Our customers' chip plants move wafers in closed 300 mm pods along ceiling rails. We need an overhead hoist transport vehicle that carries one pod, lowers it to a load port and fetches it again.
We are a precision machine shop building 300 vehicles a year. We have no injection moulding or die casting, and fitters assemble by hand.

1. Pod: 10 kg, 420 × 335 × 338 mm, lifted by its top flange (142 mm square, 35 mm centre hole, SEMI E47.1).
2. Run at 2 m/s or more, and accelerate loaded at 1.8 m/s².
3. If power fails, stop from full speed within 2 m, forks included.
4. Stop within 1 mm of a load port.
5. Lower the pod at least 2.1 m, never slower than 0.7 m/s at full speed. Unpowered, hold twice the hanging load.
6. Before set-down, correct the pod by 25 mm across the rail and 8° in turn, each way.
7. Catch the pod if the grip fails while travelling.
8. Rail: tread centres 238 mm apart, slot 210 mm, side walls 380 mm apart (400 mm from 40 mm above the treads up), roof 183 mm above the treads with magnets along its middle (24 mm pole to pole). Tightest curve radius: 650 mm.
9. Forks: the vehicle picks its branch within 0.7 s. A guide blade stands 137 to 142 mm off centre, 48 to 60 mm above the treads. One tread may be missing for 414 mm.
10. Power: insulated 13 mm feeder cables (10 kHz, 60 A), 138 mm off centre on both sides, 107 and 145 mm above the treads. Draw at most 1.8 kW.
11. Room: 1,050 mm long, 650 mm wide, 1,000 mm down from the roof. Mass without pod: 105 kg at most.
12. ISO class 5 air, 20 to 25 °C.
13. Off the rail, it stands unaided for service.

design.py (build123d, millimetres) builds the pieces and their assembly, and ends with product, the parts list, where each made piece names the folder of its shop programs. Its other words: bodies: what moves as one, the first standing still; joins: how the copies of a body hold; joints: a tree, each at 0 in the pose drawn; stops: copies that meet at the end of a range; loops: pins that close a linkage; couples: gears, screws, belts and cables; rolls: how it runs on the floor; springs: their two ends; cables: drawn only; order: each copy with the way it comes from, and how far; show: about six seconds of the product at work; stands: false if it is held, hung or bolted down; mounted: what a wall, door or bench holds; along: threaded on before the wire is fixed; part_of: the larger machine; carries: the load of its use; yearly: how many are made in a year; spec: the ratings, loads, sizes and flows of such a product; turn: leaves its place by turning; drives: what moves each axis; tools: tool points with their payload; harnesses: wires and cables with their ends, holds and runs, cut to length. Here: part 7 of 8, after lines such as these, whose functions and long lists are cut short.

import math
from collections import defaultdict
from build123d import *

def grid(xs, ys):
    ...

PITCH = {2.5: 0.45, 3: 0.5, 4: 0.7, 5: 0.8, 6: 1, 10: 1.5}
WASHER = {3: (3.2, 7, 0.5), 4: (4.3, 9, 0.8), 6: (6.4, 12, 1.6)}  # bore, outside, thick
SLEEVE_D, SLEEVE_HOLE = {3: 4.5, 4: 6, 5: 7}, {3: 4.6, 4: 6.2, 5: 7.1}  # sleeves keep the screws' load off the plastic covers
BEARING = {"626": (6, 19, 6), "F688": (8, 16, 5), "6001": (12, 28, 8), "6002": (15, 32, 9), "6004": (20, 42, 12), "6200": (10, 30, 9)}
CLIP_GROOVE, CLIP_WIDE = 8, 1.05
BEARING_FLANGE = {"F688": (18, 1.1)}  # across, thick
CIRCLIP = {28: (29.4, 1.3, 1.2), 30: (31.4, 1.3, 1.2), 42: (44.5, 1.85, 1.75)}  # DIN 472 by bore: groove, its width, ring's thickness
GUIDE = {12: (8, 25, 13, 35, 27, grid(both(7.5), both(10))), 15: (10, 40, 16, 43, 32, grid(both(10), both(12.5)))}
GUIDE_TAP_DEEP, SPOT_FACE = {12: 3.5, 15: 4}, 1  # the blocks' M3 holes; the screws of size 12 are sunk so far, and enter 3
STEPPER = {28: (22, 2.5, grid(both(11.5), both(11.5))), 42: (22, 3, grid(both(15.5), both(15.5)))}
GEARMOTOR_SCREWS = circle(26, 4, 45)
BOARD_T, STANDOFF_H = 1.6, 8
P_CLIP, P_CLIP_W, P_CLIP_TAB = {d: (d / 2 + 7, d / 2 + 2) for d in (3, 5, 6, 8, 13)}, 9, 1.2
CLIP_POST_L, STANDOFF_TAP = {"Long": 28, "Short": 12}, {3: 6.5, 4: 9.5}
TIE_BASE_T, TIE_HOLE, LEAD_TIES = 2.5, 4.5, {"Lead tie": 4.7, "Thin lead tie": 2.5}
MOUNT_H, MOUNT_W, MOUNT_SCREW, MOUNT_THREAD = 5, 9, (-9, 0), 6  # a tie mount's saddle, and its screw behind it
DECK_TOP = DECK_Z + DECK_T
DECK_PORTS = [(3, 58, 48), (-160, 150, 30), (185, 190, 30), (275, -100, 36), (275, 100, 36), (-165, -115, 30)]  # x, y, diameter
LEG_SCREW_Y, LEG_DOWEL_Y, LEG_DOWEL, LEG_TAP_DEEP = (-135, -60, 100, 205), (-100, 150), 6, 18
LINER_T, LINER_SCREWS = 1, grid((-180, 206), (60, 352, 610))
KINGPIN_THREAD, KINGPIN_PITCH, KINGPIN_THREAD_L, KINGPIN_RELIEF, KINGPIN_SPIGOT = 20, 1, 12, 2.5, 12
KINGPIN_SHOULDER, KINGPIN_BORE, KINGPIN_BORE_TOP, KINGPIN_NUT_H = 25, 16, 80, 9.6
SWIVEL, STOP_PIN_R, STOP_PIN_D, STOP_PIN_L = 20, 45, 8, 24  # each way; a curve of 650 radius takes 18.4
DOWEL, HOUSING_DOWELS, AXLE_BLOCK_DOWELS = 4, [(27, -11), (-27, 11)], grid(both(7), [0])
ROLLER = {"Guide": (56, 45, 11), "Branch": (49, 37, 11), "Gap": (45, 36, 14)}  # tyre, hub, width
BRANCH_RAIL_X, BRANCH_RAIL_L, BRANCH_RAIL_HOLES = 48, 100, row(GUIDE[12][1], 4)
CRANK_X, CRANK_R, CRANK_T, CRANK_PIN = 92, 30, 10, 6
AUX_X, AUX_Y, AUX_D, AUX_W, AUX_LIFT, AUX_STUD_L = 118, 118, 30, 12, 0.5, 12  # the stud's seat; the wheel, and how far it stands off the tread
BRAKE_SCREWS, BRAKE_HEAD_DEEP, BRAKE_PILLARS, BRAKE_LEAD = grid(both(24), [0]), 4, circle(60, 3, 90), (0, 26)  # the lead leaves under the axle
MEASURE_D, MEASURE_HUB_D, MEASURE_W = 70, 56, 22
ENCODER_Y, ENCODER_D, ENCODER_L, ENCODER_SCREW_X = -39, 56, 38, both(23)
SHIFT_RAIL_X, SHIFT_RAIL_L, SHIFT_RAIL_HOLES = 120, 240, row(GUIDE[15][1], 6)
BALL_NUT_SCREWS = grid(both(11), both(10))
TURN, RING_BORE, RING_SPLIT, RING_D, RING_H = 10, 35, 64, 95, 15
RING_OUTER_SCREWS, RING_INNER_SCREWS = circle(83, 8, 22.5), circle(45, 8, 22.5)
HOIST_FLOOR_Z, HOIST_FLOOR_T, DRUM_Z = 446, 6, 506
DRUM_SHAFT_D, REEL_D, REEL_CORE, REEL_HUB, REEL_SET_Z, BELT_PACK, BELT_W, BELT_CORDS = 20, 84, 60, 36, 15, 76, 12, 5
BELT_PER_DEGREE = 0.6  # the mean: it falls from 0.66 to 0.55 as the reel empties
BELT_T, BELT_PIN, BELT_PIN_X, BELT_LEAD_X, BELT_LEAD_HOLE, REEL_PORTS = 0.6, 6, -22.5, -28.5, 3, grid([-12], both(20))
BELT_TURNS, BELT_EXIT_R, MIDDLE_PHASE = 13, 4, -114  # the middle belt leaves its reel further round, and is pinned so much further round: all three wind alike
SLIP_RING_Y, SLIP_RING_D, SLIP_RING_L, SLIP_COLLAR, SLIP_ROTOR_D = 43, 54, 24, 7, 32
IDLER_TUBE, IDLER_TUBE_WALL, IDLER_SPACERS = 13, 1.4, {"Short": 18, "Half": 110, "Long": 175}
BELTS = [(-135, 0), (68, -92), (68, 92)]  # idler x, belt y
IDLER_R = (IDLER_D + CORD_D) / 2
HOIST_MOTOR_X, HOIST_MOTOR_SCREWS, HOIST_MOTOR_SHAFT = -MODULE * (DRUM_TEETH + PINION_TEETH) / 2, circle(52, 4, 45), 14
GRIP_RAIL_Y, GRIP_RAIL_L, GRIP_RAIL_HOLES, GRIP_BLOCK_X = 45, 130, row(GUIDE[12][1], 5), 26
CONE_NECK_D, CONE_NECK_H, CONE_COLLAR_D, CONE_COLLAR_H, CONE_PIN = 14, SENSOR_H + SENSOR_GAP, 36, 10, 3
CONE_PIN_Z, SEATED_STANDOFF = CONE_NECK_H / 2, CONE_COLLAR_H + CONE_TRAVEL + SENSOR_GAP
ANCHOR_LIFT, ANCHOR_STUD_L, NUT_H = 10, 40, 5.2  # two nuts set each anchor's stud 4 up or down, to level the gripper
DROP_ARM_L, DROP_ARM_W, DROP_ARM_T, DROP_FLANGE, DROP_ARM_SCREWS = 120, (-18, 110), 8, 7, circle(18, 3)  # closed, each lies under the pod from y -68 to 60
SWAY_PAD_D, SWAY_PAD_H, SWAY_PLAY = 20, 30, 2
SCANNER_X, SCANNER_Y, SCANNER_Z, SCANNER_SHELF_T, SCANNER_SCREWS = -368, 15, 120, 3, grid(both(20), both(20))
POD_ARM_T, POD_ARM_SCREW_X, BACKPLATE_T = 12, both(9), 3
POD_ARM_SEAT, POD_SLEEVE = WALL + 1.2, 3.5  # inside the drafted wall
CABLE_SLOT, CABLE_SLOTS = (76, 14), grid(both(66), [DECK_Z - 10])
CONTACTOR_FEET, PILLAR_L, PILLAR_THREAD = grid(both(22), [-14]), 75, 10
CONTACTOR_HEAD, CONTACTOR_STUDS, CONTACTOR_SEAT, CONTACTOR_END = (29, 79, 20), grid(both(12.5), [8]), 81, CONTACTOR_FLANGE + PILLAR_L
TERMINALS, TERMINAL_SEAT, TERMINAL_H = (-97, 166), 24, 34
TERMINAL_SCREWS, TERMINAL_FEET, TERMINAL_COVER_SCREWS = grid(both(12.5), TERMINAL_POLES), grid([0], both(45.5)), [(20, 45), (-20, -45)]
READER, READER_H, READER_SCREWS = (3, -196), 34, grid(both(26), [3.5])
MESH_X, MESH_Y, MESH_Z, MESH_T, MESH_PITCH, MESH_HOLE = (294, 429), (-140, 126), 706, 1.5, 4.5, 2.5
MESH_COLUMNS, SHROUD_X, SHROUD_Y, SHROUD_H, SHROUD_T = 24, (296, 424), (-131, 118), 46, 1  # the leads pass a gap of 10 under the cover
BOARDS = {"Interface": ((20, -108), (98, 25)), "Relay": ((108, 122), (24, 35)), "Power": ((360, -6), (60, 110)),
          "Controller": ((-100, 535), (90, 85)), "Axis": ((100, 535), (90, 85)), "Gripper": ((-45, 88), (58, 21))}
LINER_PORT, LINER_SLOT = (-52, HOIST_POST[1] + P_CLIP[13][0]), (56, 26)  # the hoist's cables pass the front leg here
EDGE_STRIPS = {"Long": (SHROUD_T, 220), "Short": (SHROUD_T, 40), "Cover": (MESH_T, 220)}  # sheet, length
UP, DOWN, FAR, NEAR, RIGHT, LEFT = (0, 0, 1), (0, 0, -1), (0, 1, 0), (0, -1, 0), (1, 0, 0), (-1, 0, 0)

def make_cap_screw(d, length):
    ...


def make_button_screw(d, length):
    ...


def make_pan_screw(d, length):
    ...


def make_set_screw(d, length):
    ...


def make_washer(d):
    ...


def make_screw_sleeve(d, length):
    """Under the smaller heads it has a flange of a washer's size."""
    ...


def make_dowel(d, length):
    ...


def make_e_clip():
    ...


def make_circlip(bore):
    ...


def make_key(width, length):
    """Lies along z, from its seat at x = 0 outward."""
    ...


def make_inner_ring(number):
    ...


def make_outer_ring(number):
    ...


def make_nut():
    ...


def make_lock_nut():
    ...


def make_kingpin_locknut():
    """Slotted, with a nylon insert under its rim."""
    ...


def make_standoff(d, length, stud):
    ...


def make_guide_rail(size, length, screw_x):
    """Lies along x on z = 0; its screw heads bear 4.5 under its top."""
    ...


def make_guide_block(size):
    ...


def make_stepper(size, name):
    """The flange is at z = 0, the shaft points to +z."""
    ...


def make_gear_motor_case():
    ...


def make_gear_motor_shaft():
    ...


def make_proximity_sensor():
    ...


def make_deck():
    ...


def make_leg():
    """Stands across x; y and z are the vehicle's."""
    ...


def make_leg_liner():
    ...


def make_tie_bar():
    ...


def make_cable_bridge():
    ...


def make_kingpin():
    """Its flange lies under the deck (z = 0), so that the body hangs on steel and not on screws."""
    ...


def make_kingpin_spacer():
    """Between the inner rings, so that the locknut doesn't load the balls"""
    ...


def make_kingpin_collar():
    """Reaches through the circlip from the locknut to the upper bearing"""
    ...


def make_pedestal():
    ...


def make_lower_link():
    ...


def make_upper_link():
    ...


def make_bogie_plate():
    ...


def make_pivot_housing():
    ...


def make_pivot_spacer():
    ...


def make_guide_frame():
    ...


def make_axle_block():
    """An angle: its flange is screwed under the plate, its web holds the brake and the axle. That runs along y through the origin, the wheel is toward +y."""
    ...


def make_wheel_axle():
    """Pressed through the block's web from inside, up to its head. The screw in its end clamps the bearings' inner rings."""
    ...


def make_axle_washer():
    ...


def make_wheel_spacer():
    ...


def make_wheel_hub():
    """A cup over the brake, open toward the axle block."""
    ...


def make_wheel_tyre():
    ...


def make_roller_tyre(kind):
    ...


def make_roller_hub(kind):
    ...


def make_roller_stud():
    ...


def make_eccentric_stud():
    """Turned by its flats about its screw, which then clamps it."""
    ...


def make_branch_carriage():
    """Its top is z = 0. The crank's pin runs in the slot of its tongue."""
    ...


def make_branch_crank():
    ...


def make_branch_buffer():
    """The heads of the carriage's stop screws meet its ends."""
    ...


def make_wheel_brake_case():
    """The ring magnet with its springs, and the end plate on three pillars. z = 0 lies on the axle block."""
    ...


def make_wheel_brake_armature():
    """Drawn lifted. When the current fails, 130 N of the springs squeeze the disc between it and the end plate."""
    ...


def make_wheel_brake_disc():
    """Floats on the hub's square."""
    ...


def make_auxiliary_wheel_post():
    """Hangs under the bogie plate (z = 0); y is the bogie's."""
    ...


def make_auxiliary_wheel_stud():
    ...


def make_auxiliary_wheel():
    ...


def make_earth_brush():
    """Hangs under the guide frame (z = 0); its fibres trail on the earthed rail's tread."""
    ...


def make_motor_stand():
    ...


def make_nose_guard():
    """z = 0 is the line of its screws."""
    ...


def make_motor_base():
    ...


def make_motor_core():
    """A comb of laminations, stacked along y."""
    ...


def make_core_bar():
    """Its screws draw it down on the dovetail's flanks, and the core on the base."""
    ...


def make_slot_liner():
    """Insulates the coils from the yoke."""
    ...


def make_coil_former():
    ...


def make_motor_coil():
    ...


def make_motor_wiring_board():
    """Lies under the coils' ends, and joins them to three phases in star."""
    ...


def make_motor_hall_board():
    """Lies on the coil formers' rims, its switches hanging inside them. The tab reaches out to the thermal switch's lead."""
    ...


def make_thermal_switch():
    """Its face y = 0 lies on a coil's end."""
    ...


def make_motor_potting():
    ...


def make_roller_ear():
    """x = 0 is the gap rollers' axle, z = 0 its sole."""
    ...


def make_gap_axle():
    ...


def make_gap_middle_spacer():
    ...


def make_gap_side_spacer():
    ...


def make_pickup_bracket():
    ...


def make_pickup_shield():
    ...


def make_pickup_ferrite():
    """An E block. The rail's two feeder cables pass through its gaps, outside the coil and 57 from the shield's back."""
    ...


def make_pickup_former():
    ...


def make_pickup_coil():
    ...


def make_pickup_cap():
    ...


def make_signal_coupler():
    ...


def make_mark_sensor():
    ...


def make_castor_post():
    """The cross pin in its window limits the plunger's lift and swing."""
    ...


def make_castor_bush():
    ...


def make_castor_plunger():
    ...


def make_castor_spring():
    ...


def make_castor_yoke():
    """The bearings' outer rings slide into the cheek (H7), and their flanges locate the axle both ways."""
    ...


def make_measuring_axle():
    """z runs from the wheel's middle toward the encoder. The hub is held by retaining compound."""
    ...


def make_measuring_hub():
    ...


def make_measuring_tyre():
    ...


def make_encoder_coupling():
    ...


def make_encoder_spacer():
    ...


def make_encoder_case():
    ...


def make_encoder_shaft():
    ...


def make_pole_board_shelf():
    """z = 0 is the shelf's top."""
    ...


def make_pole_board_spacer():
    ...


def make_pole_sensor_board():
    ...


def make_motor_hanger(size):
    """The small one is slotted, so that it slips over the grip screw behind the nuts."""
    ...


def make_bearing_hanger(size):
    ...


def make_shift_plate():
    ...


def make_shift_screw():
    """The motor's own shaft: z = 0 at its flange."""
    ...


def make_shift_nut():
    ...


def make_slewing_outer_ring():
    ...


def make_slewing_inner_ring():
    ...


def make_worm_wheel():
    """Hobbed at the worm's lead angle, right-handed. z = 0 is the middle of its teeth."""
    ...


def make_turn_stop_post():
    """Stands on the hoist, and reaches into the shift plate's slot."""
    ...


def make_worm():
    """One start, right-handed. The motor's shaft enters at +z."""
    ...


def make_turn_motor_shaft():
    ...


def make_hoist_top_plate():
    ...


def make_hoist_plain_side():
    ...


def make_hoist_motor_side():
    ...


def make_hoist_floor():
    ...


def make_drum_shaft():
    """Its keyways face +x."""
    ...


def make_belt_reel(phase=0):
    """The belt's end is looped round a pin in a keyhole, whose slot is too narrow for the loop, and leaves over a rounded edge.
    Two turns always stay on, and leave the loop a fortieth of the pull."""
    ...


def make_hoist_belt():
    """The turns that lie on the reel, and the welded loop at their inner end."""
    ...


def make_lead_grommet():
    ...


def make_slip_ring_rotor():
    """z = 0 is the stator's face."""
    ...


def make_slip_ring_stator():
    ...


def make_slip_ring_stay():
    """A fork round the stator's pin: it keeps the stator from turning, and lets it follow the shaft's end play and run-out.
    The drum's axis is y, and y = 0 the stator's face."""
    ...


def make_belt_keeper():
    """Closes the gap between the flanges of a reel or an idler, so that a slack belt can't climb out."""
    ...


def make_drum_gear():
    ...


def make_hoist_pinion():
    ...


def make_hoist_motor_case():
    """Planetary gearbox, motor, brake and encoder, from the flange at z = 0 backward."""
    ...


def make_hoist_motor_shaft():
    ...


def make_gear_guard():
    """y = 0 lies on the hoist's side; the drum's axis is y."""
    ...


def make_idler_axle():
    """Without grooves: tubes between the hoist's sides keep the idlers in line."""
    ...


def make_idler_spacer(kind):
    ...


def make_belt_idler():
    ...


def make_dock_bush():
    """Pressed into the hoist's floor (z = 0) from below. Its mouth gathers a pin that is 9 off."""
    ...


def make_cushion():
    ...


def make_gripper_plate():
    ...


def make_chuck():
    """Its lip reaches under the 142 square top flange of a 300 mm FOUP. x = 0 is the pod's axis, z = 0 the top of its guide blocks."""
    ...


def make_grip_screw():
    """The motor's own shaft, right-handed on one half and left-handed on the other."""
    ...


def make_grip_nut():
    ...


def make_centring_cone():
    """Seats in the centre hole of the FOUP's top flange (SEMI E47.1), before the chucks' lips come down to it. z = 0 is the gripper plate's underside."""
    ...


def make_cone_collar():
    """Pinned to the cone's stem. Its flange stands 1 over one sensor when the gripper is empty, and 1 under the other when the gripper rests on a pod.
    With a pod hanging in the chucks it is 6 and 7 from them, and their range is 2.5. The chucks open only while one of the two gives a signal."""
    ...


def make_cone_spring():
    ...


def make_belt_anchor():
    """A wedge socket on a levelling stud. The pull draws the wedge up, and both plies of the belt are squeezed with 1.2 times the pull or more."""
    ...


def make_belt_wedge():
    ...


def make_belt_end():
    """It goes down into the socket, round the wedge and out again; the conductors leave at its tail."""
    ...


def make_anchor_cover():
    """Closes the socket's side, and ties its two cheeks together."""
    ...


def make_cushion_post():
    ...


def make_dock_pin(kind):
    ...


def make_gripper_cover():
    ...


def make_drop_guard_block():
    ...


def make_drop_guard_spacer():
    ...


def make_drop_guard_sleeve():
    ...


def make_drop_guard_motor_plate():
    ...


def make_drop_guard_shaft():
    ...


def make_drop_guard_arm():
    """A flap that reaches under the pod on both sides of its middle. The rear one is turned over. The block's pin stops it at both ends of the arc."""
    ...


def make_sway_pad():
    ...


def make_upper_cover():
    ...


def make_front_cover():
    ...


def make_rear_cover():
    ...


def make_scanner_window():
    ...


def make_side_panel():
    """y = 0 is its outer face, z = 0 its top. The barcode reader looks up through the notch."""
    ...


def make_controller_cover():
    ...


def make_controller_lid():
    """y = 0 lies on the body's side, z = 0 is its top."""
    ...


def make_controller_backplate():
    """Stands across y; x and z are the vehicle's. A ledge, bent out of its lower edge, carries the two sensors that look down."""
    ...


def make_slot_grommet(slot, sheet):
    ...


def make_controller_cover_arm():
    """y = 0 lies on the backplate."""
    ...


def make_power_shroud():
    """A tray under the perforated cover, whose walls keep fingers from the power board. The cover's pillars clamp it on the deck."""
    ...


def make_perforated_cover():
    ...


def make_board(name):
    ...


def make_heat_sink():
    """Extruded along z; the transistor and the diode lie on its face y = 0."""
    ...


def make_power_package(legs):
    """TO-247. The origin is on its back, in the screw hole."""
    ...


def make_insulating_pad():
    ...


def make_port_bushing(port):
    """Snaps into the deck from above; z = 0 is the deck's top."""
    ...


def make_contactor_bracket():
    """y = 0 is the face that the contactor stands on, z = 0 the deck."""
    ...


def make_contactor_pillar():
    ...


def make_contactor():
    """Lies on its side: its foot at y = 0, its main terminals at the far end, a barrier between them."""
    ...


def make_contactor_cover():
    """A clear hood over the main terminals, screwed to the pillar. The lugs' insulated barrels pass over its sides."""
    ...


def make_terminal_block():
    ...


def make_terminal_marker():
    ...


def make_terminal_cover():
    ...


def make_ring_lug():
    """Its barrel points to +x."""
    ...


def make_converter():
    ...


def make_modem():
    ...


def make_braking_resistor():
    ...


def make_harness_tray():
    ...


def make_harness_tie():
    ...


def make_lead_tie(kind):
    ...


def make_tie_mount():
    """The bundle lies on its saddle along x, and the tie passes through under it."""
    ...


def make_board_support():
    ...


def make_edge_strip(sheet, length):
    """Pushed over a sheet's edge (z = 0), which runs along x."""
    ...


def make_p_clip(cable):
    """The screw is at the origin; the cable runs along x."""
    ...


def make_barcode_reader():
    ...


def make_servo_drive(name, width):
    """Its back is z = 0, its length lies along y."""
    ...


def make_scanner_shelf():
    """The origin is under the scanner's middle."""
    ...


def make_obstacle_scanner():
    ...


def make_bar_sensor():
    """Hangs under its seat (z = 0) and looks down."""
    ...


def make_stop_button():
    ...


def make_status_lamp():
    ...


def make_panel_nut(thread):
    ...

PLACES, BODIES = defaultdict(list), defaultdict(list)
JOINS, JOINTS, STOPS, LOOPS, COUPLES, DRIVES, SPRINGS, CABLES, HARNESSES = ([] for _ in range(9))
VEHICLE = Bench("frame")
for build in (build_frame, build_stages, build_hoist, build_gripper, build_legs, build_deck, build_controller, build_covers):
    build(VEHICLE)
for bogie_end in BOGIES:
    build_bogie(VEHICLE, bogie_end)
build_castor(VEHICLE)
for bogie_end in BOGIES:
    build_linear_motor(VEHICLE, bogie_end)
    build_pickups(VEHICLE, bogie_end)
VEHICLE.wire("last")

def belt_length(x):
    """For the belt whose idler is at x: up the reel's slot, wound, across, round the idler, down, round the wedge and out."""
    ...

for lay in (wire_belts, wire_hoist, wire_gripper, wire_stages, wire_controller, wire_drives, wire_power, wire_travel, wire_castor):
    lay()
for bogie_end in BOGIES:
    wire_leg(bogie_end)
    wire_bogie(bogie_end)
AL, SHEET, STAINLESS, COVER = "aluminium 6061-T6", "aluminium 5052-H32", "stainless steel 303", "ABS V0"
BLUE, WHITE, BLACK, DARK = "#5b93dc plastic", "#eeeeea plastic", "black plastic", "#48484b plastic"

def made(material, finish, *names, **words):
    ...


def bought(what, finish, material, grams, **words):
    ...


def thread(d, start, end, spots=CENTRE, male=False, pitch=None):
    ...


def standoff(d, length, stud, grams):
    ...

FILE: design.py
def guide(name, size, length):
    what, high = f"miniature profile rail size {size} x {length} with its blocks, stainless, cleanroom grease", GUIDE[size][2]
    return {f"{name} rail": bought(what, "steel", "stainless steel 440C", round(length * {12: 0.65, 15: 1.06}[size])),
            f"{name} guide block": bought(what, "steel", "stainless steel 440C", {12: 34, 15: 59}[size], threads=thread(3, high, high - GUIDE_TAP_DEEP[size], GUIDE[size][5]))}


# All screws are fitted with medium thread lock, except terminal screws; those through ABS and polycarbonate, which it cracks, have a nylon patch.
SCREW_STANDARD = {"Cap": "ISO4762", "Button": "ISO7380", "Pan": "ISO7045", "Set": "ISO4026"}
GEAR_MOTOR = "brushless gear motor 32 mm 24 V 12 W 1.2 N m 60 rpm, planetary gearbox 100:1, with built-in driver, run and direction inputs and pulse output"
HOIST_MOTOR = "servo motor 200 V 400 W 1.27 N m with encoder, brake 1.3 N m and planetary gearbox 7:1"
SHIFT_MOTOR = "stepper motor 42 mm 24 V 0.4 N m with encoder and ball screw 10 x 4"
TURN_MOTOR = "stepper motor 28 mm 24 V 0.12 N m with encoder"
GRIP_MOTOR = "stepper motor 28 mm 24 V 0.12 N m with encoder and right and left hand lead screw 8 x 2"
WHEEL_BRAKE = "spring-applied hollow-shaft disc brake 64 x 34 x 22, solenoid 24 V 8 W, 2.2 N m, 100 J a stop, air gap 0.2 new and 0.6 worn"
AUX_WHEEL = "stud track roller 30 x 12 on sealed ball bearings, antistatic polyurethane tread, stud M6, 300 N"
ENCODER = "incremental rotary encoder 56 mm 24 V, 5000 lines"
SLEWING_RING = "crossed roller bearing 35 x 95 x 15 with mounting holes"
SLIP_RING = "through-bore slip ring 20 x 54, six circuits 24 V 5 A, gold contacts, with torque pin"

PIECES = {
    **made(AL, "#bfb8a4 anodised aluminium", "Deck", "Leg", "Tie bar", "Pedestal", "Lower link", "Controller cover arm"),
    **made(AL, "#b4b1a6 anodised aluminium", "Upper link", "Motor base", "Motor stand", "Bogie plate", "Guide frame", "Branch carriage", "Pivot housing", "Axle block"),
    **made(AL, "aluminium", "Roller ear", "Pickup bracket", "Branch crank", "Guide roller hub", "Branch roller hub", "Gap roller hub",
           "Castor post", "Castor yoke", "Measuring hub", "Encoder spacer", "Shift plate", "Motor hanger 28", "Motor hanger 42",
           "Bearing hanger 28", "Bearing hanger 42", "Hoist top plate", "Hoist motor side", "Hoist plain side", "Hoist floor", "Belt reel", "Belt idler",
           "Middle belt reel", *[f"{kind} idler spacer" for kind in IDLER_SPACERS],
           "Gripper plate", "Chuck", "Belt anchor", "Cushion post", "Drop guard block", "Drop guard spacer", "Drop guard motor plate", "Drop guard arm", "Pivot spacer"),
    **made(STAINLESS, "stainless steel", "Kingpin", "Kingpin spacer", "Kingpin collar", "Wheel hub", "Wheel axle", "Wheel spacer", "Roller stud", "Eccentric stud",
           "Gap axle", "Gap middle spacer", "Gap side spacer", "Turn stop post", "Castor plunger", "Measuring axle", "Drum shaft", "Drop guard shaft", "Drop guard sleeve"),
    **made("stainless steel 17-4PH", "stainless steel", "Idler axle"),
    **made("stainless steel 430", "stainless steel", "Long dock pin", "Short dock pin", "Cone collar"),  # magnetic, for the sensors
    **made("stainless steel 304", "stainless steel", "Anchor cover", "Slip ring stay", "Contactor bracket", "Pole board shelf", "Castor spring", "Cone spring"),
    **made("steel C45", "blackened steel", "Worm", "Drum gear", "Hoist pinion", "Core bar"),
    **made("bronze CuSn12", "bronze", "Worm wheel"),
    **made(SHEET, "#d2d4d2 paint", "Pickup shield", "Perforated cover", "Leg liner"),
    **made(SHEET, "#e9e6dc paint", "Nose guard"),
    **made(SHEET, "aluminium", "Controller backplate", "Scanner shelf", "Power shroud"),
    **made(SHEET, "black paint", "Harness tray"),
    **made("cast polyurethane", "#454545 rubber", "Wheel tyre", "Guide roller tyre", "Branch roller tyre", "Gap roller tyre", "Measuring tyre"),  # an antistatic grade
    **made("acetal (POM)", WHITE, "Branch buffer", "Castor bush", "Dock bush", "Belt keeper", "Cable bridge", "Centring cone"),
    **made("electrical steel M400-50A", "steel", "Motor core"),
    **made("aramid paper", "#e6dcc0 plastic", "Slot liner"),
    **made("insulation winding", "#e6dcc0 plastic", "Coil former", "Pickup former"),
    **made("aluminium 6063-T6", "black anodised aluminium", "Heat sink"),
    **made("copper winding", "copper", "Motor coil"),
    **made("copper winding", "#dcc994 plastic", "Pickup coil"),
    **made("cast epoxy", "#f4f0d2 plastic", "Motor potting"),
    **made("ceramic ferrite MnZn", "#58595a ceramic", "Pickup ferrite"),
    **made("G10 laminate", DARK, "Pickup cap"),
    **made(COVER, BLUE, "Upper cover", "Front cover", "Rear cover", "Side panel", "Controller lid"),
    **made(COVER, "#707176 plastic", "Controller cover", "Gripper cover"),
    **made("PA12", DARK, "Gear guard"),
    **made("acrylic", "clear", "Scanner window"),
    **made("FR4", "#4fb483 plastic", "Pole sensor board"),
    **made("FR4", "#24503f plastic", "Motor wiring board", *[f"{name} board" for name in BOARDS], "Motor hall board"),
    **made("PC V0", "clear", "Contactor cover"),
    **made(AL, "aluminium", "Auxiliary wheel post", "Belt wedge"),
    **{name: {"bought": f"{SCREW_STANDARD[name.split()[0]]} {name.split()[-1]}", "finish": "stainless steel"} for name in PLACES if " screw M" in name},
    **{f"Bearing {number} {ring} ring": {"bought": f"BEARING {number}"} for number in BEARING if number not in BEARING_FLANGE for ring in ("inner", "outer")},
    **{f"Bearing F688 {ring} ring": bought("flanged ball bearing F688ZZ 8 x 16 x 5", "steel", "stainless steel 440C", 2) for ring in ("inner", "outer")},
    **{f"Sleeve M{d}x{length}": bought(f"{'flanged' if d in WASHER else 'round'} spacer sleeve {d + 0.3} x {SLEEVE_D[d]} x {length}", "stainless steel", STAINLESS, grams)
       for d, length, grams in ((3, 3, 0.29), (4, 3, 0.64), (4, 4, 0.74), (5, 3, 0.39), (5, POD_SLEEVE, 0.45))},
    **{f"Washer M{d}": {"bought": f"ISO7089 M{d}"} for d in (3, 6)},
    **guide("Shift", 15, SHIFT_RAIL_L), **guide("Chuck", 12, GRIP_RAIL_L), **guide("Branch", 12, BRANCH_RAIL_L),
    "Retaining clip": {"bought": f"DIN6799 {CLIP_GROOVE}"},
    "Crank pin": {"bought": "ISO2338 6x16"},
    "Swivel stop pin": bought(f"hardened dowel pin ISO 8734 {STOP_PIN_D} x {STOP_PIN_L}", "steel", "bearing steel 100Cr6", 9),
    "Castor pin": {"bought": "ISO2338 4x20"},
    "Dowel": {"bought": "ISO2338 4x16"},
    "Leg dowel": {"bought": "ISO2338 6x20"},
    "Guard stop pin": {"bought": "ISO2338 6x20"},
    "Cone pin": {"bought": f"ISO2338 {CONE_PIN}x{CONE_NECK_D}"},
    "Nut M6": {"bought": "ISO4032 M6", "finish": "stainless steel"},
    "Axle washer": bought("large washer ISO 7093 M5", "stainless steel", "stainless steel 304", 1.5),
    "Earth brush": bought("carbon fibre earthing brush in an aluminium holder, with its lead", "aluminium", "aluminium", 7),
    "Sway pad": bought(f"rubber buffer {SWAY_PAD_D} x {SWAY_PAD_H} with M6 stud", "black rubber", "rubber NBR", 18, threads=thread(6, 0, -DROP_ARM_T, male=True)),
    "Belt pin": {"bought": "ISO2338 6x20"},

    **{f"Circlip {bore}": bought(f"internal circlip DIN 472 {bore} x {thick}", "blackened steel", "spring steel", round(bore * thick / 16), flexible=True)
       for bore, (_, _, thick) in CIRCLIP.items()},
    **{f"Port bushing {d}": bought(f"snap-in cable grommet for a hole of {d}", BLACK, "PA6", d / 12, flexible=True) for _, _, d in DECK_PORTS},
    "Thermal switch": bought("bimetal thermal switch 120 C, break contact, 250 V 2 A", WHITE, "PBT-GF30", 3),
    "Shunt transistor": bought("silicon carbide MOSFET 900 V 36 A, TO-247", BLACK, "epoxy moulding compound", 6),
    "Link diode": bought("ultrafast diode 600 V 30 A, TO-247", BLACK, "epoxy moulding compound", 6),
    "Insulating pad": bought("insulating thermal pad for TO-247, 4 kV", "#c9a0a8 plastic", "polyimide film", 0.2),
    "Heat sink spacer": bought("nylon spacer 3.2 x 6 x 5", WHITE, "PA6", 0.2),
    "Board support": bought(f"self-adhesive board support, {STANDOFF_H} high", WHITE, "PA6", 0.4),
    "Tie mount": bought("cable tie mount with captive screw M4", WHITE, "PA6", 1.5, threads=thread(4, 0, -MOUNT_THREAD, [MOUNT_SCREW], male=True)),
    **{f"{kind} clip post": standoff(4, length, 6, round(0.33 * length)) for kind, length in CLIP_POST_L.items()},
    **{f"{kind} edge strip": bought(f"adhesive-lined soft edge strip for sheet of {sheet}, {length} long", BLACK, "TPE V0", length / 80, flexible=True) for kind, (sheet, length) in EDGE_STRIPS.items()},
    **{f"P-clip {d}": bought(f"rubber-lined cable clamp DIN 3016, {d} x {P_CLIP_W}", "stainless steel", "stainless steel 304", 1.5 + d / 4) for d in P_CLIP},
    "Key 6x20": bought("parallel key DIN 6885 A 6 x 6 x 20", "steel", "steel C45", 5),
    "Key 5x14": bought("parallel key DIN 6885 A 5 x 5 x 14", "steel", "steel C45", 3),
    "Kingpin locknut": bought("self-locking bearing nut GUK M20 x 1", "steel", "steel C45", 28, threads=thread(KINGPIN_THREAD, 0, KINGPIN_NUT_H, pitch=KINGPIN_PITCH)),
    "Board standoff": standoff(3, STANDOFF_H, 6, 2),
    "Sensor standoff": standoff(3, SEATED_STANDOFF, 6, 2.4),
    "Cover pillar": standoff(3, MESH_Z - DECK_TOP - SHROUD_T, 6, 12),
    "Contactor pillar": bought(f"hexagon standoff M4 x {PILLAR_L}, female at both ends", "nickel", "brass C360", 25,
                               threads=thread(4, 0, PILLAR_THREAD) + thread(4, PILLAR_L, PILLAR_L - PILLAR_THREAD)),
    "Lock nut M4": {"bought": "ISO10511 M4"},
    **{name: bought(f"flat polyurethane hoist belt 12 x 0.6 x {belt_length(x)} with steel cords and five conductors, cut as a set from one roll", "#e8e4d4 plastic", "rubber PU", 60)
       for name, (x, _) in zip(("Middle hoist belt", "Hoist belt"), BELTS)},
    "Belt end": bought("lower end of the hoist belt 12 x 0.6, supplied on it", "#e8e4d4 plastic", "rubber PU", 0.5),
    "Cushion": bought("rubber buffer 20 x 9 with M4 stud", "black rubber", "rubber NBR", 6, threads=thread(4, 0, HOIST_FLOOR_T, male=True)),
    "Pole board spacer": bought("nylon spacer 3.2 x 6 x 5", WHITE, "PA6", 0.2),
    "Gear motor case": bought(GEAR_MOTOR, BLACK, "steel", 230, threads=thread(3, 0, -6, GEARMOTOR_SCREWS)),
    "Gear motor shaft": bought(GEAR_MOTOR, "steel", "steel", 10),
    "Hoist motor case": bought(HOIST_MOTOR, "black paint", "steel", 2400, threads=thread(5, 0, -10, HOIST_MOTOR_SCREWS)),
    "Hoist motor shaft": bought(HOIST_MOTOR, "steel", "steel", 62),
    "Shift motor case": bought(SHIFT_MOTOR, "black paint", "steel", 400, threads=thread(3, 0, -5, STEPPER[42][2])),
    "Shift screw": bought(SHIFT_MOTOR, "steel", "steel", 70),
    "Shift nut": bought(SHIFT_MOTOR, "steel", "steel", 140, threads=thread(4, 12, 4, BALL_NUT_SCREWS)),
    "Turn motor case": bought(TURN_MOTOR, "black paint", "steel", 190, threads=thread(2.5, 0, -5, STEPPER[28][2])),
    "Turn motor shaft": bought(TURN_MOTOR, "steel", "steel", 6),
    "Grip motor case": bought(GRIP_MOTOR, "black paint", "steel", 190, threads=thread(2.5, 0, -5, STEPPER[28][2])),
    "Grip screw": bought(GRIP_MOTOR, "steel", "steel", 85),
    "Grip nut": bought(GRIP_MOTOR, "bronze", "bronze CuSn12", 60),
    "Wheel brake case": bought(WHEEL_BRAKE, "nickel", "steel", 265, threads=thread(4, 0, 8, BRAKE_SCREWS)),
    "Wheel brake armature": bought(WHEEL_BRAKE, "nickel", "steel", 29),
    "Wheel brake disc": bought(WHEEL_BRAKE, DARK, "phenolic laminate", 6),
    "Auxiliary wheel stud": bought(AUX_WHEEL, "steel", "stainless steel 440C", 14, threads=thread(6, 0, -AUX_STUD_L, male=True)),
    "Auxiliary wheel": bought(AUX_WHEEL, "#454545 rubber", "stainless steel 440C", 28),
    "Encoder case": bought(ENCODER, DARK, "aluminium", 260, threads=thread(3, 0, -6, grid(ENCODER_SCREW_X, [0]))),
    "Encoder shaft": bought(ENCODER, "steel", "steel", 10),
    "Encoder coupling": bought("flexible clamp coupling 8 x 8", "copper", "phosphor bronze", 8),
    "Slewing outer ring": bought(SLEWING_RING, "steel", "bearing steel 100Cr6", 400),
    "Slewing inner ring": bought(SLEWING_RING, "steel", "bearing steel 100Cr6", 220, threads=thread(4, 0, RING_H, RING_INNER_SCREWS)),
    "Slip ring stator": bought(SLIP_RING, BLACK, "aluminium", 90),
    "Slip ring rotor": bought(SLIP_RING, "aluminium", "aluminium", 45, threads=[
        {"male": False, "d": 4, "pitch": PITCH[4], "from": [SLIP_ROTOR_D / 2, 0, -SLIP_COLLAR / 2], "to": [DRUM_SHAFT_D / 2, 0, -SLIP_COLLAR / 2]}]),
    "Lead grommet": bought("sleeve grommet 2.3 x 3 x 6", BLACK, "PVC", 0.1),
    "Slot grommet": bought("grommet strip for sheet of 3, 170 long", BLACK, "TPE", 2, flexible=True),
    "Liner grommet": bought("grommet strip for sheet of 1, 140 long", BLACK, "TPE", 1.2, flexible=True),
    "Contactor": bought("sealed DC contactor 400 V 30 A, coil 24 V", DARK, "PBT-GF30 V0", 330, threads=[
        {"male": False, "d": 4, "pitch": PITCH[4], "from": [x, CONTACTOR_SEAT, z], "to": [x, CONTACTOR_SEAT - 9, z]} for x, z in CONTACTOR_STUDS]),
    "Terminal block": bought("barrier terminal block, 4 poles, 600 V 30 A", DARK, "PBT-GF30 V0", 170,
                             threads=thread(4, TERMINAL_SEAT, TERMINAL_SEAT - 9, TERMINAL_SCREWS) + thread(3, TERMINAL_H, TERMINAL_H - 8, TERMINAL_COVER_SCREWS)),
    "Terminal marker": bought("marker strip for the terminal block", WHITE, "PVC", 0.9),
    "Terminal cover": bought("clear cover for the terminal block", "clear", "PC", 10),
    **dict.fromkeys(LEAD_TIES, bought("cable tie 4 x 60 on a self-adhesive base", WHITE, "PA6", 0.6)),
    "Ring lug": bought("insulated crimp ring terminal M4, 1.5 mm2", "#a03a4c plastic", "copper", 1),
    "Converter": bought("DC converter 280 V to 24 V, 150 W", "#cfd0cc paint", "aluminium", 260),
    "Modem": bought("inductive rail modem 24 V 3 W", "#b9bab8 paint", "aluminium", 180),
    "Braking resistor": bought("aluminium-clad braking resistor 100 ohm 120 W with thermostat", "aluminium", "aluminium", 330),
    "Travel servo drive": bought("linear servo drive, two axes, 280 V DC 1500 W", "#c9c9c4 plastic", "aluminium", 1700),
    "Hoist servo drive": bought("servo drive 280 V DC 400 W", "#c9c9c4 plastic", "aluminium", 1000),
    "Barcode reader": bought("fixed barcode reader 24 V 3 W", BLACK, "zinc", 120, threads=thread(3, 0, 8, READER_SCREWS)),
    "Obstacle scanner": bought("laser obstacle scanner 24 V 4 W", BLACK, "PC", 160, threads=thread(3, 0, 7, SCANNER_SCREWS)),
    "Look-down sensor": bought("narrow-beam distance sensor 24 V 1 W", BLACK, "PBT-GF30", 40),
    "Optical link": bought("optical parallel link for load ports, SEMI E84, 24 V 2 W", BLACK, "PC", 40),
    "Proximity sensor": bought("flat inductive proximity sensor 24 V, range 2.5", BLACK, "PBT-GF30", 5),
    "Signal coupler": bought("inductive signal coupler for the rail modem, with lead", "#a6a8a2 plastic", "PBT-GF30", 25),
    "Mark sensor": bought("reflective stop mark sensor 24 V", "#a6a8a2 plastic", "PBT-GF30", 8),
    "Stop button": bought("emergency stop button 22 mm, two break contacts 24 V 3 A", "#c0281e plastic", "PA6", 35, threads=thread(22, 0, -12, male=True, pitch=1)),
    "Stop button nut": bought("panel nut M22 x 1", BLACK, "PA6", 2, threads=thread(22, 0, 4, pitch=1)),
    "Status lamp": bought("LED panel lamp 12 mm 24 V 0.3 W", "#e6b422 plastic", "PC", 6, threads=thread(12, 0, -12, male=True, pitch=1)),
    "Status lamp nut": bought("panel nut M12 x 1", BLACK, "PA6", 1, threads=thread(12, 0, 4, pitch=1)),
    "Harness tie": bought("cable tie 4 x 150 on a self-adhesive base", WHITE, "PA6", 2),
}
SHOW_RUN, SHOW_DROP = 400, 600


def travelling(run):
    """The vehicle runs forward, and the rail's roof and walls turn the rollers that bear on them."""
    move = {"roll": run}
    for joint in JOINTS:
        wall = FAR if joint["at"][1] > 0 else NEAR
        for kind, diameter, toward in (("measuring wheel", MEASURE_D, UP), ("guide roller", ROLLER["Guide"][0], wall)):
            if kind in joint["name"]:
                hand = Vector(toward).cross(Vector(RIGHT)).dot(Vector(joint["axis"]))
                move[joint["name"]] = math.copysign(round(math.degrees(2 * run / diameter)), hand)
    return move


def lowering(depth):
    """The drum pays out the belts, which turn their idlers."""
    idlers = {f"idler {k + 1}": math.copysign(round(math.degrees(depth / IDLER_R)), x) for k, (x, _) in enumerate(BELTS)}
    return {"drum": depth / BELT_PER_DEGREE, **idlers}


def copies(name, piece):
    return [place * piece for place in PLACES[name]]


if __name__ == "__main__":
    assembly = Compound(children=[
        *copies("Deck", make_deck()),  # Deck
        *copies("Cable bridge", make_cable_bridge()),  # Cable bridge
        *copies("Kingpin", make_kingpin()),  # Kingpin
        *copies("Leg", make_leg()),  # Leg
        *copies("Tie bar", make_tie_bar()),  # Tie bar
        *copies("Shift plate", make_shift_plate()),  # Shift plate
        *copies("Worm wheel", make_worm_wheel()),  # Worm wheel
        *copies("Turn stop post", make_turn_stop_post()),  # Turn stop post
        *copies("Hoist top plate", make_hoist_top_plate()),  # Hoist top plate
        *copies("Belt keeper", make_belt_keeper()),  # Belt keeper
        *copies("Motor hanger 28", make_motor_hanger(28)),  # Motor hanger 28
        *copies("Worm", make_worm()),  # Worm
        *copies("Bearing hanger 28", make_bearing_hanger(28)),  # Bearing hanger 28
        *copies("Motor hanger 42", make_motor_hanger(42)),  # Motor hanger 42
        *copies("Bearing hanger 42", make_bearing_hanger(42)),  # Bearing hanger 42
        *copies("Hoist motor side", make_hoist_motor_side()),  # Hoist motor side
        *copies("Drum shaft", make_drum_shaft()),  # Drum shaft
        *copies("Belt reel", make_belt_reel()),  # Belt reel
        *copies("Middle belt reel", make_belt_reel(MIDDLE_PHASE)),  # Middle belt reel
        *copies("Idler axle", make_idler_axle()),  # Idler axle
        *copies("Short idler spacer", make_idler_spacer("Short")),  # Short idler spacer
        *copies("Half idler spacer", make_idler_spacer("Half")),  # Half idler spacer
        *copies("Long idler spacer", make_idler_spacer("Long")),  # Long idler spacer
        *copies("Belt idler", make_belt_idler()),  # Belt idler
        *copies("Hoist plain side", make_hoist_plain_side()),  # Hoist plain side
        *copies("Hoist pinion", make_hoist_pinion()),  # Hoist pinion
        *copies("Drum gear", make_drum_gear()),  # Drum gear
        *copies("Hoist floor", make_hoist_floor()),  # Hoist floor
        *copies("Gear guard", make_gear_guard()),  # Gear guard
        *copies("Gripper plate", make_gripper_plate()),  # Gripper plate
        *copies("Cone spring", make_cone_spring()),  # Cone spring
        *copies("Centring cone", make_centring_cone()),  # Centring cone
        *copies("Chuck", make_chuck()),  # Chuck
        *copies("Belt anchor", make_belt_anchor()),  # Belt anchor
        *copies("Belt wedge", make_belt_wedge()),  # Belt wedge
        *copies("Anchor cover", make_anchor_cover()),  # Anchor cover
        *copies("Cushion post", make_cushion_post()),  # Cushion post
        *copies("Long dock pin", make_dock_pin("Long")),  # Long dock pin
        *copies("Short dock pin", make_dock_pin("Short")),  # Short dock pin
        *copies("Dock bush", make_dock_bush()),  # Dock bush
        *copies("Cone collar", make_cone_collar()),  # Cone collar
        *copies("Gripper board", make_board("Gripper")),  # Gripper board
        *copies("Gripper cover", make_gripper_cover()),  # Gripper cover
        *copies("Drop guard block", make_drop_guard_block()),  # Drop guard block
        *copies("Drop guard spacer", make_drop_guard_spacer()),  # Drop guard spacer
        *copies("Drop guard sleeve", make_drop_guard_sleeve()),  # Drop guard sleeve
        *copies("Drop guard shaft", make_drop_guard_shaft()),  # Drop guard shaft
        *copies("Drop guard arm", make_drop_guard_arm()),  # Drop guard arm
        *copies("Drop guard motor plate", make_drop_guard_motor_plate()),  # Drop guard motor plate
        *copies("Leg liner", make_leg_liner()),  # Leg liner
        *copies("Scanner shelf", make_scanner_shelf()),  # Scanner shelf
        *copies("Pedestal", make_pedestal()),  # Pedestal
        *copies("Lower link", make_lower_link()),  # Lower link
        *copies("Contactor bracket", make_contactor_bracket()),  # Contactor bracket
        *copies("Contactor cover", make_contactor_cover()),  # Contactor cover
        *copies("Interface board", make_board("Interface")),  # Interface board
        *copies("Relay board", make_board("Relay")),  # Relay board
        *copies("Power board", make_board("Power")),  # Power board
        *copies("Harness tray", make_harness_tray()),  # Harness tray
        *copies("Controller backplate", make_controller_backplate()),  # Controller backplate
        *copies("Lead grommet", make_lead_grommet()),  # Lead grommet
        *copies("Slot grommet", make_slot_grommet(CABLE_SLOT, BACKPLATE_T)),  # Slot grommet
        *copies("Liner grommet", make_slot_grommet(LINER_SLOT, LINER_T)),  # Liner grommet
        *copies("Controller cover arm", make_controller_cover_arm()),  # Controller cover arm
        *copies("Controller board", make_board("Controller")),  # Controller board
        *copies("Axis board", make_board("Axis")),  # Axis board
        *copies("Front cover", make_front_cover()),  # Front cover
        *copies("Scanner window", make_scanner_window()),  # Scanner window
        *copies("Rear cover", make_rear_cover()),  # Rear cover
        *copies("Upper cover", make_upper_cover()),  # Upper cover
        *copies("Side panel", make_side_panel()),  # Side panel
        *copies("Controller cover", make_controller_cover()),  # Controller cover
        *copies("Controller lid", make_controller_lid()),  # Controller lid
        *copies("Perforated cover", make_perforated_cover()),  # Perforated cover
        *copies("Power shroud", make_power_shroud()),  # Power shroud
        *copies("Bogie plate", make_bogie_plate()),  # Bogie plate
        *copies("Pivot housing", make_pivot_housing()),  # Pivot housing
        *copies("Branch crank", make_branch_crank()),  # Branch crank
        *copies("Branch buffer", make_branch_buffer()),  # Branch buffer
        *copies("Branch carriage", make_branch_carriage()),  # Branch carriage
        *copies("Roller stud", make_roller_stud()),  # Roller stud
        *copies("Eccentric stud", make_eccentric_stud()),  # Eccentric stud
        *copies("Branch roller hub", make_roller_hub("Branch")),  # Branch roller hub
        *copies("Branch roller tyre", make_roller_tyre("Branch")),  # Branch roller tyre
        *copies("Guide frame", make_guide_frame()),  # Guide frame
        *copies("Guide roller hub", make_roller_hub("Guide")),  # Guide roller hub
        *copies("Guide roller tyre", make_roller_tyre("Guide")),  # Guide roller tyre
        *copies("Axle block", make_axle_block()),  # Axle block
        *copies("Auxiliary wheel post", make_auxiliary_wheel_post()),  # Auxiliary wheel post
        *copies("Wheel hub", make_wheel_hub()),  # Wheel hub
        *copies("Wheel tyre", make_wheel_tyre()),  # Wheel tyre
        *copies("Wheel spacer", make_wheel_spacer()),  # Wheel spacer
        *copies("Wheel axle", make_wheel_axle()),  # Wheel axle
        *copies("Nose guard", make_nose_guard()),  # Nose guard
        *copies("Castor yoke", make_castor_yoke()),  # Castor yoke
        *copies("Castor plunger", make_castor_plunger()),  # Castor plunger
        *copies("Encoder spacer", make_encoder_spacer()),  # Encoder spacer
        *copies("Measuring hub", make_measuring_hub()),  # Measuring hub
        *copies("Measuring tyre", make_measuring_tyre()),  # Measuring tyre
        *copies("Measuring axle", make_measuring_axle()),  # Measuring axle
        *copies("Pole board shelf", make_pole_board_shelf()),  # Pole board shelf
        *copies("Pole sensor board", make_pole_sensor_board()),  # Pole sensor board
        *copies("Castor post", make_castor_post()),  # Castor post
        *copies("Castor bush", make_castor_bush()),  # Castor bush
        *copies("Castor spring", make_castor_spring()),  # Castor spring
        *copies("Upper link", make_upper_link()),  # Upper link
        *copies("Motor base", make_motor_base()),  # Motor base
        *copies("Motor core", make_motor_core()),  # Motor core
        *copies("Motor coil", make_motor_coil()),  # Motor coil
        *copies("Motor potting", make_motor_potting()),  # Motor potting
        *copies("Gap axle", make_gap_axle()),  # Gap axle
        *copies("Gap middle spacer", make_gap_middle_spacer()),  # Gap middle spacer
        *copies("Gap roller hub", make_roller_hub("Gap")),  # Gap roller hub
        *copies("Gap roller tyre", make_roller_tyre("Gap")),  # Gap roller tyre
        *copies("Gap side spacer", make_gap_side_spacer()),  # Gap side spacer
        *copies("Roller ear", make_roller_ear()),  # Roller ear
        *copies("Motor stand", make_motor_stand()),  # Motor stand
        *copies("Pickup bracket", make_pickup_bracket()),  # Pickup bracket
        *copies("Pickup shield", make_pickup_shield()),  # Pickup shield
        *copies("Pickup ferrite", make_pickup_ferrite()),  # Pickup ferrite
        *copies("Pickup coil", make_pickup_coil()),  # Pickup coil
        *copies("Pickup cap", make_pickup_cap()),  # Pickup cap
        *copies("Pickup former", make_pickup_former()),  # Pickup former
        *copies("Kingpin spacer", make_kingpin_spacer()),  # Kingpin spacer
        *copies("Kingpin collar", make_kingpin_collar()),  # Kingpin collar
        *copies("Pivot spacer", make_pivot_spacer()),  # Pivot spacer
        *copies("Core bar", make_core_bar()),  # Core bar
        *copies("Slot liner", make_slot_liner()),  # Slot liner
        *copies("Coil former", make_coil_former()),  # Coil former
        *copies("Motor wiring board", make_motor_wiring_board()),  # Motor wiring board
        *copies("Motor hall board", make_motor_hall_board()),  # Motor hall board
        *copies("Heat sink", make_heat_sink()),  # Heat sink
        *copies("Thermal switch", make_thermal_switch()),  # Thermal switch
        *copies("Shunt transistor", make_power_package(3)),  # Shunt transistor
        *copies("Link diode", make_power_package(2)),  # Link diode
        *copies("Insulating pad", make_insulating_pad()),  # Insulating pad
        *copies("Heat sink spacer", make_pole_board_spacer()),  # Heat sink spacer
        *copies("Port bushing 30", make_port_bushing(30)),  # Port bushing 30
        *copies("Port bushing 36", make_port_bushing(36)),  # Port bushing 36
        *copies("Port bushing 48", make_port_bushing(48)),  # Port bushing 48
        *copies("P-clip 3", make_p_clip(3)),  # P-clip 3
        *copies("P-clip 5", make_p_clip(5)),  # P-clip 5
        *copies("P-clip 6", make_p_clip(6)),  # P-clip 6
        *copies("P-clip 8", make_p_clip(8)),  # P-clip 8
        *copies("P-clip 13", make_p_clip(13)),  # P-clip 13
        *copies("Tie mount", make_tie_mount()),  # Tie mount
        *copies("Board support", make_board_support()),  # Board support
        *copies("Long clip post", make_standoff(4, CLIP_POST_L["Long"], 6)),  # Long clip post
        *copies("Short clip post", make_standoff(4, CLIP_POST_L["Short"], 6)),  # Short clip post
        *copies("Long edge strip", make_edge_strip(*EDGE_STRIPS["Long"])),  # Long edge strip
        *copies("Short edge strip", make_edge_strip(*EDGE_STRIPS["Short"])),  # Short edge strip
        *copies("Cover edge strip", make_edge_strip(*EDGE_STRIPS["Cover"])),  # Cover edge strip
        *copies("Circlip 28", make_circlip(28)),  # Circlip 28
        *copies("Circlip 30", make_circlip(30)),  # Circlip 30
        *copies("Circlip 42", make_circlip(42)),  # Circlip 42
        *copies("Dowel", make_dowel(DOWEL, 16)),  # Dowel
        *copies("Leg dowel", make_dowel(LEG_DOWEL, 20)),  # Leg dowel
        *copies("Belt pin", make_dowel(BELT_PIN, 20)),  # Belt pin
        *copies("Shift rail", make_guide_rail(15, SHIFT_RAIL_L, SHIFT_RAIL_HOLES)),  # Shift rail
        *copies("Shift guide block", make_guide_block(15)),  # Shift guide block
        *copies("Slewing outer ring", make_slewing_outer_ring()),  # Slewing outer ring
        *copies("Slewing inner ring", make_slewing_inner_ring()),  # Slewing inner ring
        *copies("Turn motor case", make_stepper(28, "Turn motor case")),  # Turn motor case
        *copies("Turn motor shaft", make_turn_motor_shaft()),  # Turn motor shaft
        *copies("Shift motor case", make_stepper(42, "Shift motor case")),  # Shift motor case
        *copies("Shift screw", make_shift_screw()),  # Shift screw
        *copies("Shift nut", make_shift_nut()),  # Shift nut
        *copies("Hoist motor case", make_hoist_motor_case()),  # Hoist motor case
        *copies("Hoist motor shaft", make_hoist_motor_shaft()),  # Hoist motor shaft
        *copies("Key 6x20", make_key(6, 20)),  # Key 6x20
        *copies("Hoist belt", make_hoist_belt()),  # Hoist belt
        *copies("Middle hoist belt", make_hoist_belt()),  # Middle hoist belt
        *copies("Cone pin", make_dowel(CONE_PIN, CONE_NECK_D)),  # Cone pin
        *copies("Guard stop pin", make_dowel(LEG_DOWEL, 20)),  # Guard stop pin
        *copies("Sway pad", make_sway_pad()),  # Sway pad
        *copies("Earth brush", make_earth_brush()),  # Earth brush
        *copies("Sensor standoff", make_standoff(3, SEATED_STANDOFF, 6)),  # Sensor standoff
        *copies("Belt end", make_belt_end()),  # Belt end
        *copies("Slip ring stator", make_slip_ring_stator()),  # Slip ring stator
        *copies("Slip ring rotor", make_slip_ring_rotor()),  # Slip ring rotor
        *copies("Slip ring stay", make_slip_ring_stay()),  # Slip ring stay
        *copies("Key 5x14", make_key(5, 14)),  # Key 5x14
        *copies("Cushion", make_cushion()),  # Cushion
        *copies("Proximity sensor", make_proximity_sensor()),  # Proximity sensor
        *copies("Chuck rail", make_guide_rail(12, GRIP_RAIL_L, GRIP_RAIL_HOLES)),  # Chuck rail
        *copies("Chuck guide block", make_guide_block(12)),  # Chuck guide block
        *copies("Grip motor case", make_stepper(28, "Grip motor case")),  # Grip motor case

        *copies("Grip screw", make_grip_screw()),  # Grip screw
        *copies("Grip nut", make_grip_nut()),  # Grip nut
        *copies("Board standoff", make_standoff(3, STANDOFF_H, 6)),  # Board standoff
        *copies("Gear motor case", make_gear_motor_case()),  # Gear motor case
        *copies("Gear motor shaft", make_gear_motor_shaft()),  # Gear motor shaft
        *copies("Hoist servo drive", make_servo_drive("Hoist servo drive", 48)),  # Hoist servo drive
        *copies("Travel servo drive", make_servo_drive("Travel servo drive", 80)),  # Travel servo drive
        *copies("Obstacle scanner", make_obstacle_scanner()),  # Obstacle scanner
        *copies("Look-down sensor", make_bar_sensor()),  # Look-down sensor
        *copies("Optical link", make_bar_sensor()),  # Optical link
        *copies("Contactor", make_contactor()),  # Contactor
        *copies("Contactor pillar", make_contactor_pillar()),  # Contactor pillar
        *copies("Lock nut M4", make_lock_nut()),  # Lock nut M4
        *copies("Terminal block", make_terminal_block()),  # Terminal block
        *copies("Terminal marker", make_terminal_marker()),  # Terminal marker
        *copies("Ring lug", make_ring_lug()),  # Ring lug
        *copies("Terminal cover", make_terminal_cover()),  # Terminal cover
        *copies("Converter", make_converter()),  # Converter
        *copies("Modem", make_modem()),  # Modem
        *copies("Braking resistor", make_braking_resistor()),  # Braking resistor
        *copies("Cover pillar", make_standoff(3, MESH_Z - DECK_TOP - SHROUD_T, 6)),  # Cover pillar
        *copies("Barcode reader", make_barcode_reader()),  # Barcode reader
        *copies("Harness tie", make_harness_tie()),  # Harness tie
        *copies("Stop button", make_stop_button()),  # Stop button
        *copies("Stop button nut", make_panel_nut(22)),  # Stop button nut
        *copies("Status lamp", make_status_lamp()),  # Status lamp
        *copies("Status lamp nut", make_panel_nut(12)),  # Status lamp nut
        *copies("Branch rail", make_guide_rail(12, BRANCH_RAIL_L, BRANCH_RAIL_HOLES)),  # Branch rail
        *copies("Branch guide block", make_guide_block(12)),  # Branch guide block
        *copies("Wheel brake case", make_wheel_brake_case()),  # Wheel brake case
        *copies("Wheel brake armature", make_wheel_brake_armature()),  # Wheel brake armature
        *copies("Wheel brake disc", make_wheel_brake_disc()),  # Wheel brake disc
        *copies("Auxiliary wheel stud", make_auxiliary_wheel_stud()),  # Auxiliary wheel stud
        *copies("Auxiliary wheel", make_auxiliary_wheel()),  # Auxiliary wheel
        *copies("Kingpin locknut", make_kingpin_locknut()),  # Kingpin locknut
        *copies("Encoder case", make_encoder_case()),  # Encoder case
        *copies("Encoder shaft", make_encoder_shaft()),  # Encoder shaft
        *copies("Encoder coupling", make_encoder_coupling()),  # Encoder coupling
        *copies("Pole board spacer", make_pole_board_spacer()),  # Pole board spacer
        *copies("Lead tie", make_lead_tie("Lead tie")),  # Lead tie
        *copies("Thin lead tie", make_lead_tie("Thin lead tie")),  # Thin lead tie
        *copies("Signal coupler", make_signal_coupler()),  # Signal coupler
        *copies("Mark sensor", make_mark_sensor()),  # Mark sensor
        *copies("Bearing 626 inner ring", make_inner_ring("626")),  # Bearing 626 inner ring
        *copies("Bearing 626 outer ring", make_outer_ring("626")),  # Bearing 626 outer ring
        *copies("Bearing F688 inner ring", make_inner_ring("F688")),  # Bearing F688 inner ring
        *copies("Bearing F688 outer ring", make_outer_ring("F688")),  # Bearing F688 outer ring
        *copies("Bearing 6001 inner ring", make_inner_ring("6001")),  # Bearing 6001 inner ring
        *copies("Bearing 6001 outer ring", make_outer_ring("6001")),  # Bearing 6001 outer ring
        *copies("Bearing 6002 inner ring", make_inner_ring("6002")),  # Bearing 6002 inner ring
        *copies("Bearing 6002 outer ring", make_outer_ring("6002")),  # Bearing 6002 outer ring
        *copies("Bearing 6004 inner ring", make_inner_ring("6004")),  # Bearing 6004 inner ring
        *copies("Bearing 6004 outer ring", make_outer_ring("6004")),  # Bearing 6004 outer ring
        *copies("Bearing 6200 inner ring", make_inner_ring("6200")),  # Bearing 6200 inner ring
        *copies("Bearing 6200 outer ring", make_outer_ring("6200")),  # Bearing 6200 outer ring
        *copies("Button screw M4x10", make_button_screw(4, 10)),  # Button screw M4x10
        *copies("Button screw M4x12", make_button_screw(4, 12)),  # Button screw M4x12
        *copies("Button screw M5x12", make_button_screw(5, 12)),  # Button screw M5x12
        *copies("Button screw M6x12", make_button_screw(6, 12)),  # Button screw M6x12
        *copies("Cap screw M2.5x10", make_cap_screw(2.5, 10)),  # Cap screw M2.5x10
        *copies("Cap screw M3x8", make_cap_screw(3, 8)),  # Cap screw M3x8
        *copies("Cap screw M3x10", make_cap_screw(3, 10)),  # Cap screw M3x10
        *copies("Cap screw M3x12", make_cap_screw(3, 12)),  # Cap screw M3x12
        *copies("Cap screw M3x16", make_cap_screw(3, 16)),  # Cap screw M3x16
        *copies("Cap screw M3x20", make_cap_screw(3, 20)),  # Cap screw M3x20
        *copies("Cap screw M3x25", make_cap_screw(3, 25)),  # Cap screw M3x25
        *copies("Cap screw M4x10", make_cap_screw(4, 10)),  # Cap screw M4x10
        *copies("Cap screw M4x12", make_cap_screw(4, 12)),  # Cap screw M4x12
        *copies("Cap screw M4x16", make_cap_screw(4, 16)),  # Cap screw M4x16
        *copies("Cap screw M4x20", make_cap_screw(4, 20)),  # Cap screw M4x20
        *copies("Cap screw M4x25", make_cap_screw(4, 25)),  # Cap screw M4x25
        *copies("Cap screw M4x35", make_cap_screw(4, 35)),  # Cap screw M4x35
        *copies("Cap screw M4x45", make_cap_screw(4, 45)),  # Cap screw M4x45
        *copies("Cap screw M4x80", make_cap_screw(4, 80)),  # Cap screw M4x80
        *copies("Cap screw M5x6", make_cap_screw(5, 6)),  # Cap screw M5x6
        *copies("Cap screw M5x10", make_cap_screw(5, 10)),  # Cap screw M5x10
        *copies("Cap screw M5x12", make_cap_screw(5, 12)),  # Cap screw M5x12
        *copies("Cap screw M5x16", make_cap_screw(5, 16)),  # Cap screw M5x16
        *copies("Cap screw M5x20", make_cap_screw(5, 20)),  # Cap screw M5x20
        *copies("Cap screw M5x50", make_cap_screw(5, 50)),  # Cap screw M5x50
        *copies("Cap screw M6x10", make_cap_screw(6, 10)),  # Cap screw M6x10
        *copies("Cap screw M6x12", make_cap_screw(6, 12)),  # Cap screw M6x12
        *copies("Cap screw M6x20", make_cap_screw(6, 20)),  # Cap screw M6x20
        *copies("Cap screw M6x25", make_cap_screw(6, 25)),  # Cap screw M6x25
        *copies("Cap screw M6x60", make_cap_screw(6, 60)),  # Cap screw M6x60
        *copies("Cap screw M6x90", make_cap_screw(6, 90)),  # Cap screw M6x90
        *copies("Castor pin", make_dowel(4, 20)),  # Castor pin
        *copies("Crank pin", make_dowel(CRANK_PIN, 16)),  # Crank pin
        *copies("Pan screw M3x6", make_pan_screw(3, 6)),  # Pan screw M3x6
        *copies("Pan screw M3x8", make_pan_screw(3, 8)),  # Pan screw M3x8
        *copies("Pan screw M3x10", make_pan_screw(3, 10)),  # Pan screw M3x10
        *copies("Pan screw M4x8", make_pan_screw(4, 8)),  # Pan screw M4x8
        *copies("Retaining clip", make_e_clip()),  # Retaining clip
        *copies("Set screw M4x6", make_set_screw(4, 6)),  # Set screw M4x6
        *copies("Set screw M6x40", make_set_screw(6, ANCHOR_STUD_L)),  # Set screw M6x40
        *copies("Nut M6", make_nut()),  # Nut M6
        *copies("Axle washer", make_axle_washer()),  # Axle washer
        *copies("Swivel stop pin", make_dowel(STOP_PIN_D, STOP_PIN_L)),  # Swivel stop pin
        *copies("Washer M3", make_washer(3)),  # Washer M3
        *copies("Sleeve M3x3", make_screw_sleeve(3, 3)),  # Sleeve M3x3
        *copies("Sleeve M4x3", make_screw_sleeve(4, 3)),  # Sleeve M4x3
        *copies("Sleeve M4x4", make_screw_sleeve(4, 4)),  # Sleeve M4x4
        *copies("Sleeve M5x3", make_screw_sleeve(5, 3)),  # Sleeve M5x3
        *copies("Sleeve M5x3.5", make_screw_sleeve(5, 3.5)),  # Sleeve M5x3.5
        *copies("Washer M6", make_washer(6)),  # Washer M6
    ])
